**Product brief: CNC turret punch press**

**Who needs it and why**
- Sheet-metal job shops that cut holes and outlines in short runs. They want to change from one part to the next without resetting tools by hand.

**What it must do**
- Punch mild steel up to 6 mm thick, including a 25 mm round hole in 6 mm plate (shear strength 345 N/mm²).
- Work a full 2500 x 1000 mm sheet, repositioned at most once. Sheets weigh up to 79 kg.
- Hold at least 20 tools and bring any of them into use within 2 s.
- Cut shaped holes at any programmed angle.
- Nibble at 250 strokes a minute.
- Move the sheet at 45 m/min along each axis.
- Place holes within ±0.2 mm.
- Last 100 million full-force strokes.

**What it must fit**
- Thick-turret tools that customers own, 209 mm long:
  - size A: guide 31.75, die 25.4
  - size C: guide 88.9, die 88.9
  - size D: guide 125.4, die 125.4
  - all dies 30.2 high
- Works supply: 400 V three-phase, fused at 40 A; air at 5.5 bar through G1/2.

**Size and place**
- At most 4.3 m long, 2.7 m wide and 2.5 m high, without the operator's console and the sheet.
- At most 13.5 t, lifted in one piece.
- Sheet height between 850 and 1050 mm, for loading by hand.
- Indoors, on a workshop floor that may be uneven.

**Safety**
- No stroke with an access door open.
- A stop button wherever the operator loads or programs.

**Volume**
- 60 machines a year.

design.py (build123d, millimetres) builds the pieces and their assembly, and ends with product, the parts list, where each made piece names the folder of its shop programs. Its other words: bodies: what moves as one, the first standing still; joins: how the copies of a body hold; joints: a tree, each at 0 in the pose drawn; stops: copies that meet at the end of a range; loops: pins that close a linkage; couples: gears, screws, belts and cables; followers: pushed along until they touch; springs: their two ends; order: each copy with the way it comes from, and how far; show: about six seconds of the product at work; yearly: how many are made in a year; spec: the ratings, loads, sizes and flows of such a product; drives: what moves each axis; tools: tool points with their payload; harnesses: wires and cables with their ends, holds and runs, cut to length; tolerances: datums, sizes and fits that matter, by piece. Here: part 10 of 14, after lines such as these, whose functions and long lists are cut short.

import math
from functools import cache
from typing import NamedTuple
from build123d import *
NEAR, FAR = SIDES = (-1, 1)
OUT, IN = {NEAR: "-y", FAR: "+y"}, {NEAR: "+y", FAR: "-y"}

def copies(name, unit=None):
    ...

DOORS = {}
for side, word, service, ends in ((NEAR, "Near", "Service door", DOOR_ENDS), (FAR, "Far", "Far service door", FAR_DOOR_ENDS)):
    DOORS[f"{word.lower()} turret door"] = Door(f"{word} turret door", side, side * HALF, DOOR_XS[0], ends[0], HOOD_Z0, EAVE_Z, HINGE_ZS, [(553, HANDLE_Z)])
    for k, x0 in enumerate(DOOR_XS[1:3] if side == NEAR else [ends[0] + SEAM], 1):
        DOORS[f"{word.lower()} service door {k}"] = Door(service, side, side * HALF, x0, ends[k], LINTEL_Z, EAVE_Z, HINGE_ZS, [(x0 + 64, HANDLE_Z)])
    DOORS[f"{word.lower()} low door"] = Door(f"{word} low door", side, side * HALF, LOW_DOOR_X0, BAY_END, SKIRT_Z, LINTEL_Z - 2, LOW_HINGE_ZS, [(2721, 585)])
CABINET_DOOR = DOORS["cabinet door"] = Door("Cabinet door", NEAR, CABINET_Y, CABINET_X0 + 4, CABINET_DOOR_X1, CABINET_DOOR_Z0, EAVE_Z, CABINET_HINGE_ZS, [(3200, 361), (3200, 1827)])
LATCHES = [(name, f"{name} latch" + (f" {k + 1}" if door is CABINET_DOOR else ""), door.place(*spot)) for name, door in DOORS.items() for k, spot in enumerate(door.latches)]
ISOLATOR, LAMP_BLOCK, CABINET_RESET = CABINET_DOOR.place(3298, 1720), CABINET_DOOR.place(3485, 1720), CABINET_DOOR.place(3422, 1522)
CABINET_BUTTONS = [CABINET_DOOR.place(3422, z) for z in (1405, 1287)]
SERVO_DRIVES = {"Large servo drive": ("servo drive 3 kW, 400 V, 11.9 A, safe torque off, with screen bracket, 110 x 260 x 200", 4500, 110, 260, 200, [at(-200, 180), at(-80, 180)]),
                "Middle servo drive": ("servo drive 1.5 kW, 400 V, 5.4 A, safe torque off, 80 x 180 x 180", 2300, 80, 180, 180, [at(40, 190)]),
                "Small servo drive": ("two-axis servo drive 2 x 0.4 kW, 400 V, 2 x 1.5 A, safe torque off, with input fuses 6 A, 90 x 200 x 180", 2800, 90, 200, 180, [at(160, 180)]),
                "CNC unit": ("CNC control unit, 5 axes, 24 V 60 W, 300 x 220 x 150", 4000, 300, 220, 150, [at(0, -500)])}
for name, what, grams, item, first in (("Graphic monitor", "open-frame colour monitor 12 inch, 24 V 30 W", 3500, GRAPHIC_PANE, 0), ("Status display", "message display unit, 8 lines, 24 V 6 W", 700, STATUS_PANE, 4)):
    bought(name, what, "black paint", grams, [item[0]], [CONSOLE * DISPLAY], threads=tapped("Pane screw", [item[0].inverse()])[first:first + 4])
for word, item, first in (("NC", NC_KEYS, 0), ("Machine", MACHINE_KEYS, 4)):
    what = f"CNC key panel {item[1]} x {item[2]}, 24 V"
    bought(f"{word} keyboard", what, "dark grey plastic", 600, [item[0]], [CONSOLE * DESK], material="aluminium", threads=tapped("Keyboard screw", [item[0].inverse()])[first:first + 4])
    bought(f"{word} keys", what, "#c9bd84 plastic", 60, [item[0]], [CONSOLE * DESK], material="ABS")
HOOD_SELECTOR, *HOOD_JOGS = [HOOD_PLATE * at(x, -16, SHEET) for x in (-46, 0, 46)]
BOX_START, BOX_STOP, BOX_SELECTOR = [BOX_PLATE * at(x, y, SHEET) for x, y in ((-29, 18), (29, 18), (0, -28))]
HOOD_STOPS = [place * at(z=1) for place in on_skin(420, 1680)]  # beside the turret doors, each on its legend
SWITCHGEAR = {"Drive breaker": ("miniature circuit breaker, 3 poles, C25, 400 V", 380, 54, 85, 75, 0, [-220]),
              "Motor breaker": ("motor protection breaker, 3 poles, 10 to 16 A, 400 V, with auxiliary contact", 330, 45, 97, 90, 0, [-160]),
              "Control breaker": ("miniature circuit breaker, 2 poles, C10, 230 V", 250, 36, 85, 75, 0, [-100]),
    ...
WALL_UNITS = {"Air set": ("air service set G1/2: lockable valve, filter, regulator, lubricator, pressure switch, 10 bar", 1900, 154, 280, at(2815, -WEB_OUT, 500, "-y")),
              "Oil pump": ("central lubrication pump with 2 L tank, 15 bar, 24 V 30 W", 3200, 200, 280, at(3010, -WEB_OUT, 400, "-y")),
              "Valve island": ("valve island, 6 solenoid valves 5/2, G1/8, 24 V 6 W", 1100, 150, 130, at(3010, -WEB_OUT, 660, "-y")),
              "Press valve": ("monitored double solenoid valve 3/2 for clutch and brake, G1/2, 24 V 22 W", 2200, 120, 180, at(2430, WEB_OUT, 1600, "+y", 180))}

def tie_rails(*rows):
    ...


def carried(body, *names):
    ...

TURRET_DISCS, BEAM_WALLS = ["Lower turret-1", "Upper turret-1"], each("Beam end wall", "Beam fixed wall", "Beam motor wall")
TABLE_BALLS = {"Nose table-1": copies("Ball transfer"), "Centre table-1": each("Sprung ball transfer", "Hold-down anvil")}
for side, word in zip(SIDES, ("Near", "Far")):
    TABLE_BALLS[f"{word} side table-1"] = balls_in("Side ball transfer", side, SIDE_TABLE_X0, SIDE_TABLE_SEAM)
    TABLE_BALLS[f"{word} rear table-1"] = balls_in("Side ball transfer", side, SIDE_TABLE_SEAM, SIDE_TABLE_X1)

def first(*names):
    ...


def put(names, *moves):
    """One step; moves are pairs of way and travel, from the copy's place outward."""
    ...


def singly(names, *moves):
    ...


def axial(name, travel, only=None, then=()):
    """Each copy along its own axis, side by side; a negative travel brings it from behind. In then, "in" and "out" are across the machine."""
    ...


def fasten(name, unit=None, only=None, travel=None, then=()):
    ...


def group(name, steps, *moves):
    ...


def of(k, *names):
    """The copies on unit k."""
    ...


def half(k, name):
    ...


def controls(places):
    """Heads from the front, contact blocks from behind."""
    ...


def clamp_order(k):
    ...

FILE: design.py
def beam_order():
    nut = first(of(1, "Ball screw", "Ball nut")) + put("Nut housing", "-y", 300) + fasten("Ball nut screw", 1)
    wall = first("Beam free wall") + put("X buffer-1", "+y", 60) + put(of(1, "Free support housing", "Free support bearing"), "+y", 30) + fasten("Free support screw", 1)
    slide = first("X slide") + put("Oil distributor-3", "+x", 30) + fasten("Distributor screw", 2)
    beam = first("Beam web") + put(("Beam bottom flange", "Beam top flange"), "+x", 30) + put(BEAM_WALLS, "+x", 160) + put("X rail", "-x", 30) + fasten("X rail screw")
    beam += put("X buffer-2", "-y", 60) + put("Beam duct", "+z", 5, "+x", 120)
    beam += group("x screw and nut", nut, "-y", 110, "+x", 220) + group("free wall", wall, "-y", 55, "+x", 160) + fasten("Free wall screw")
    beam += put(copies("X block")[1::2], "-y", 1100) + put(copies("X block")[::2], "-y", 300)
    beam += put(of(1, "Fixed support housing", "Fixed support inner"), "+y", 180, "+x", 140) + fasten("Fixed support screw", 1, travel=50) + put("X coupling", "+y", 110, "+x", 120)
    beam += put(("X motor case", "X motor shaft"), "+y", 60, "+x", 160) + fasten("X motor screw", travel=190) + group("x slide", slide, "-x", 40) + fasten("X block screw") + fasten("Nut housing screw")
    beam += axial("Conduit fitting", 40) + group("valves", first("Carriage valves") + axial("Clamp pressure switch", 10), "+x", 160)
    beam += fasten("Carriage valve screw", travel=160) + axial("Check valve", 25, then=("+x", 160))
    beam += clamp_order(1) + clamp_order(0) + put("Slide guard", "+z", 90) + fasten("Slide guard screw") + axial("Clamp scale", 10)
    steps = group("beam", beam, "+z", 4, "-y", 2000) + fasten("Beam screw", travel=40, then=("+x", 12, "+z", 92, "+x", 148)) + put("Conduit gland", "-z", 20)
    return steps + put(("Drag chain", "Drag chain end"), "+x", 60) + fasten("Drag chain screw", travel=40, then=("+x", 60)) + fasten("Chain end screw", then=("+y", 80, "+x", 80))


def beam_cover_order():
    box = first("End box") + axial("Limit block", 20) + fasten("Limit block screw") + axial("X limit sensor", 60) + put("Box plate", "-y", 20) + fasten("Box plate screw")
    box += controls([BOX_START, BOX_STOP, BOX_SELECTOR]) + axial("Box plug", 20) + axial("Hose grommet", 20)
    return group("end box", box, "-y", 40) + fasten("End box screw") + put("Beam cover", "+x", 30) + fasten("Beam cover screw")


def side_table_order(k):
    out, word = OUT[SIDES[k]], ("Near", "Far")[k]
    frame = first(half(k, "Table girder")) + put(half(k, "Table runner"), "-z", 30) + put(half(k, "Girder flange"), "+x", 30)
    frame += put(half(k, "Table rib"), out, 30) + put(half(k, "Table edge bar"), out, 30) + put(half(k, "Table front bar"), "-x", 40)
    steps = group(f"{word.lower()} table frame", frame, out, 200) + fasten("Girder screw", only=half(k, "Girder screw"))
    for table in (f"{word} side table-1", f"{word} rear table-1"):
        steps += group(table[:-2].lower(), first(table) + put(TABLE_BALLS[table], "+z", 20), "+z", 1, out, 620)
    return steps


def datum_order():
    steps = first("Datum block") + put(("Datum cylinder", "Datum rod"), "-z", 20) + fasten("Datum cylinder screw") + put("Datum pin", "+z", 50)
    return put("Datum guard", "-z", 40) + fasten("Datum guard screw") + group("datum unit", steps, "-z", 50) + fasten("Datum block screw")


def cabinet_order():
    steps = first("Cabinet") + put("Cabinet floor", "-z", 60) + put("Cabinet top", "+z", 60) + put("Cabinet pilaster", "-y", 40)
    steps += singly(("Earth stud-1", "Earth nut-1"), "-y", 20) + singly(copies("Upright duct"), "-y", 20, "-x", 200, "-y", 400)
    steps += put(tie_rails("lip"), "+y", 20, "-x", 100, "-y", 200) + put("Cable gland-1", "-z", 20)
    plate = first("Mounting plate") + put(tuple(SERVO_DRIVES), "-y", 30) + fasten("Servo drive screw")
    plate += put("Hat rail", "-y", 30) + fasten("Hat rail screw", travel=20) + put(tuple(SWITCHGEAR), "-y", 30) + put("Wiring duct", "-y", 30)
    steps = group("cabinet", steps, "-y", 400) + put("Cable entry", "-x", 80) + [step for name in reversed(WALL_UNITS) for step in axial(name, 100, then=("-x", 30))]
    steps += fasten("Wall unit screw") + axial("Door sensor", 90) + fasten("Earth screw")
    return steps + put("Plate spacer", "-y", 40, "-x", 65) + group("drive plate", plate, "-y", 30, "-x", 65, "-y", 400) + fasten("Cabinet screw", then=("-x", 65))


def door_order(name):
    door, leaves = DOORS[name], carried(name, "Hinge leaf")
    out, inward, latches = OUT[door.side], IN[door.side], [latch for owner, latch, _ in LATCHES if owner == name]
    steps = first(carried(name, door.piece)) + [step for leaf in leaves for step in put((leaf, leaf.replace("leaf", "bracket")), inward, 50)]
    steps += singly(carried(name, "Earth stud", "Door shield"), inward, 20) + singly(carried(name, "Door window"), out, 20)
    for case, latch in zip(carried(name, "Handle case", "Lock case"), latches):
        steps += put((case, carried(latch, "Handle lever", "Lock lever")), out, 90)
    if door is CABINET_DOOR:
        steps += put("Latch nut", inward, 90) + put("Cabinet seal", inward, 40) + put("Earth nut-2", inward, 20) + put(tie_rails("door"), inward, 20)
        steps += put(("Lamp block", "Lamp lenses"), out, 20) + fasten("Lamp block screw") + controls([ISOLATOR, CABINET_RESET, *CABINET_BUTTONS])
    steps = group(f"{name} leaf", steps, out, 120)
    for latch in latches:
        steps += singly([carried(latch, "Latch cam", "Cam screw")], inward, *((100, "+x", 760) if door is CABINET_DOOR else (14,)))
    return steps


def cover_order():
    hood = first("Hood") + put("Hood sill", "-x", 30) + put("Hood top", "+z", 600) + put("Hood window", "-z", 520) + put("Hood plate", "-y", 20) + fasten("Hood plate screw") + axial("Stop legend", 20, copies("Stop legend")[1:]) + controls(HOOD_STOPS) + controls([HOOD_SELECTOR, *HOOD_JOGS])
    steps = put("Corner panel", "+y", 100) + fasten("Corner panel screw") + put("End panel", "+x", 50) + fasten("End panel screw") + group("hood", hood, "-x", 520) + fasten("Hood screw", then=("in", 40, "+x", 100))
    steps += [step for name in DOORS for step in door_order(name)] + put(("Cabinet fan", "Cabinet filter"), "+x", 100)
    steps += group("front roof", first("Front roof") + put("Roof hip", "-x", 50), "+z", 150)
    return steps + group("rear roof", first("Rear roof") + put("Roof gable", "+x", 50), "+z", 150) + fasten("Roof screw")
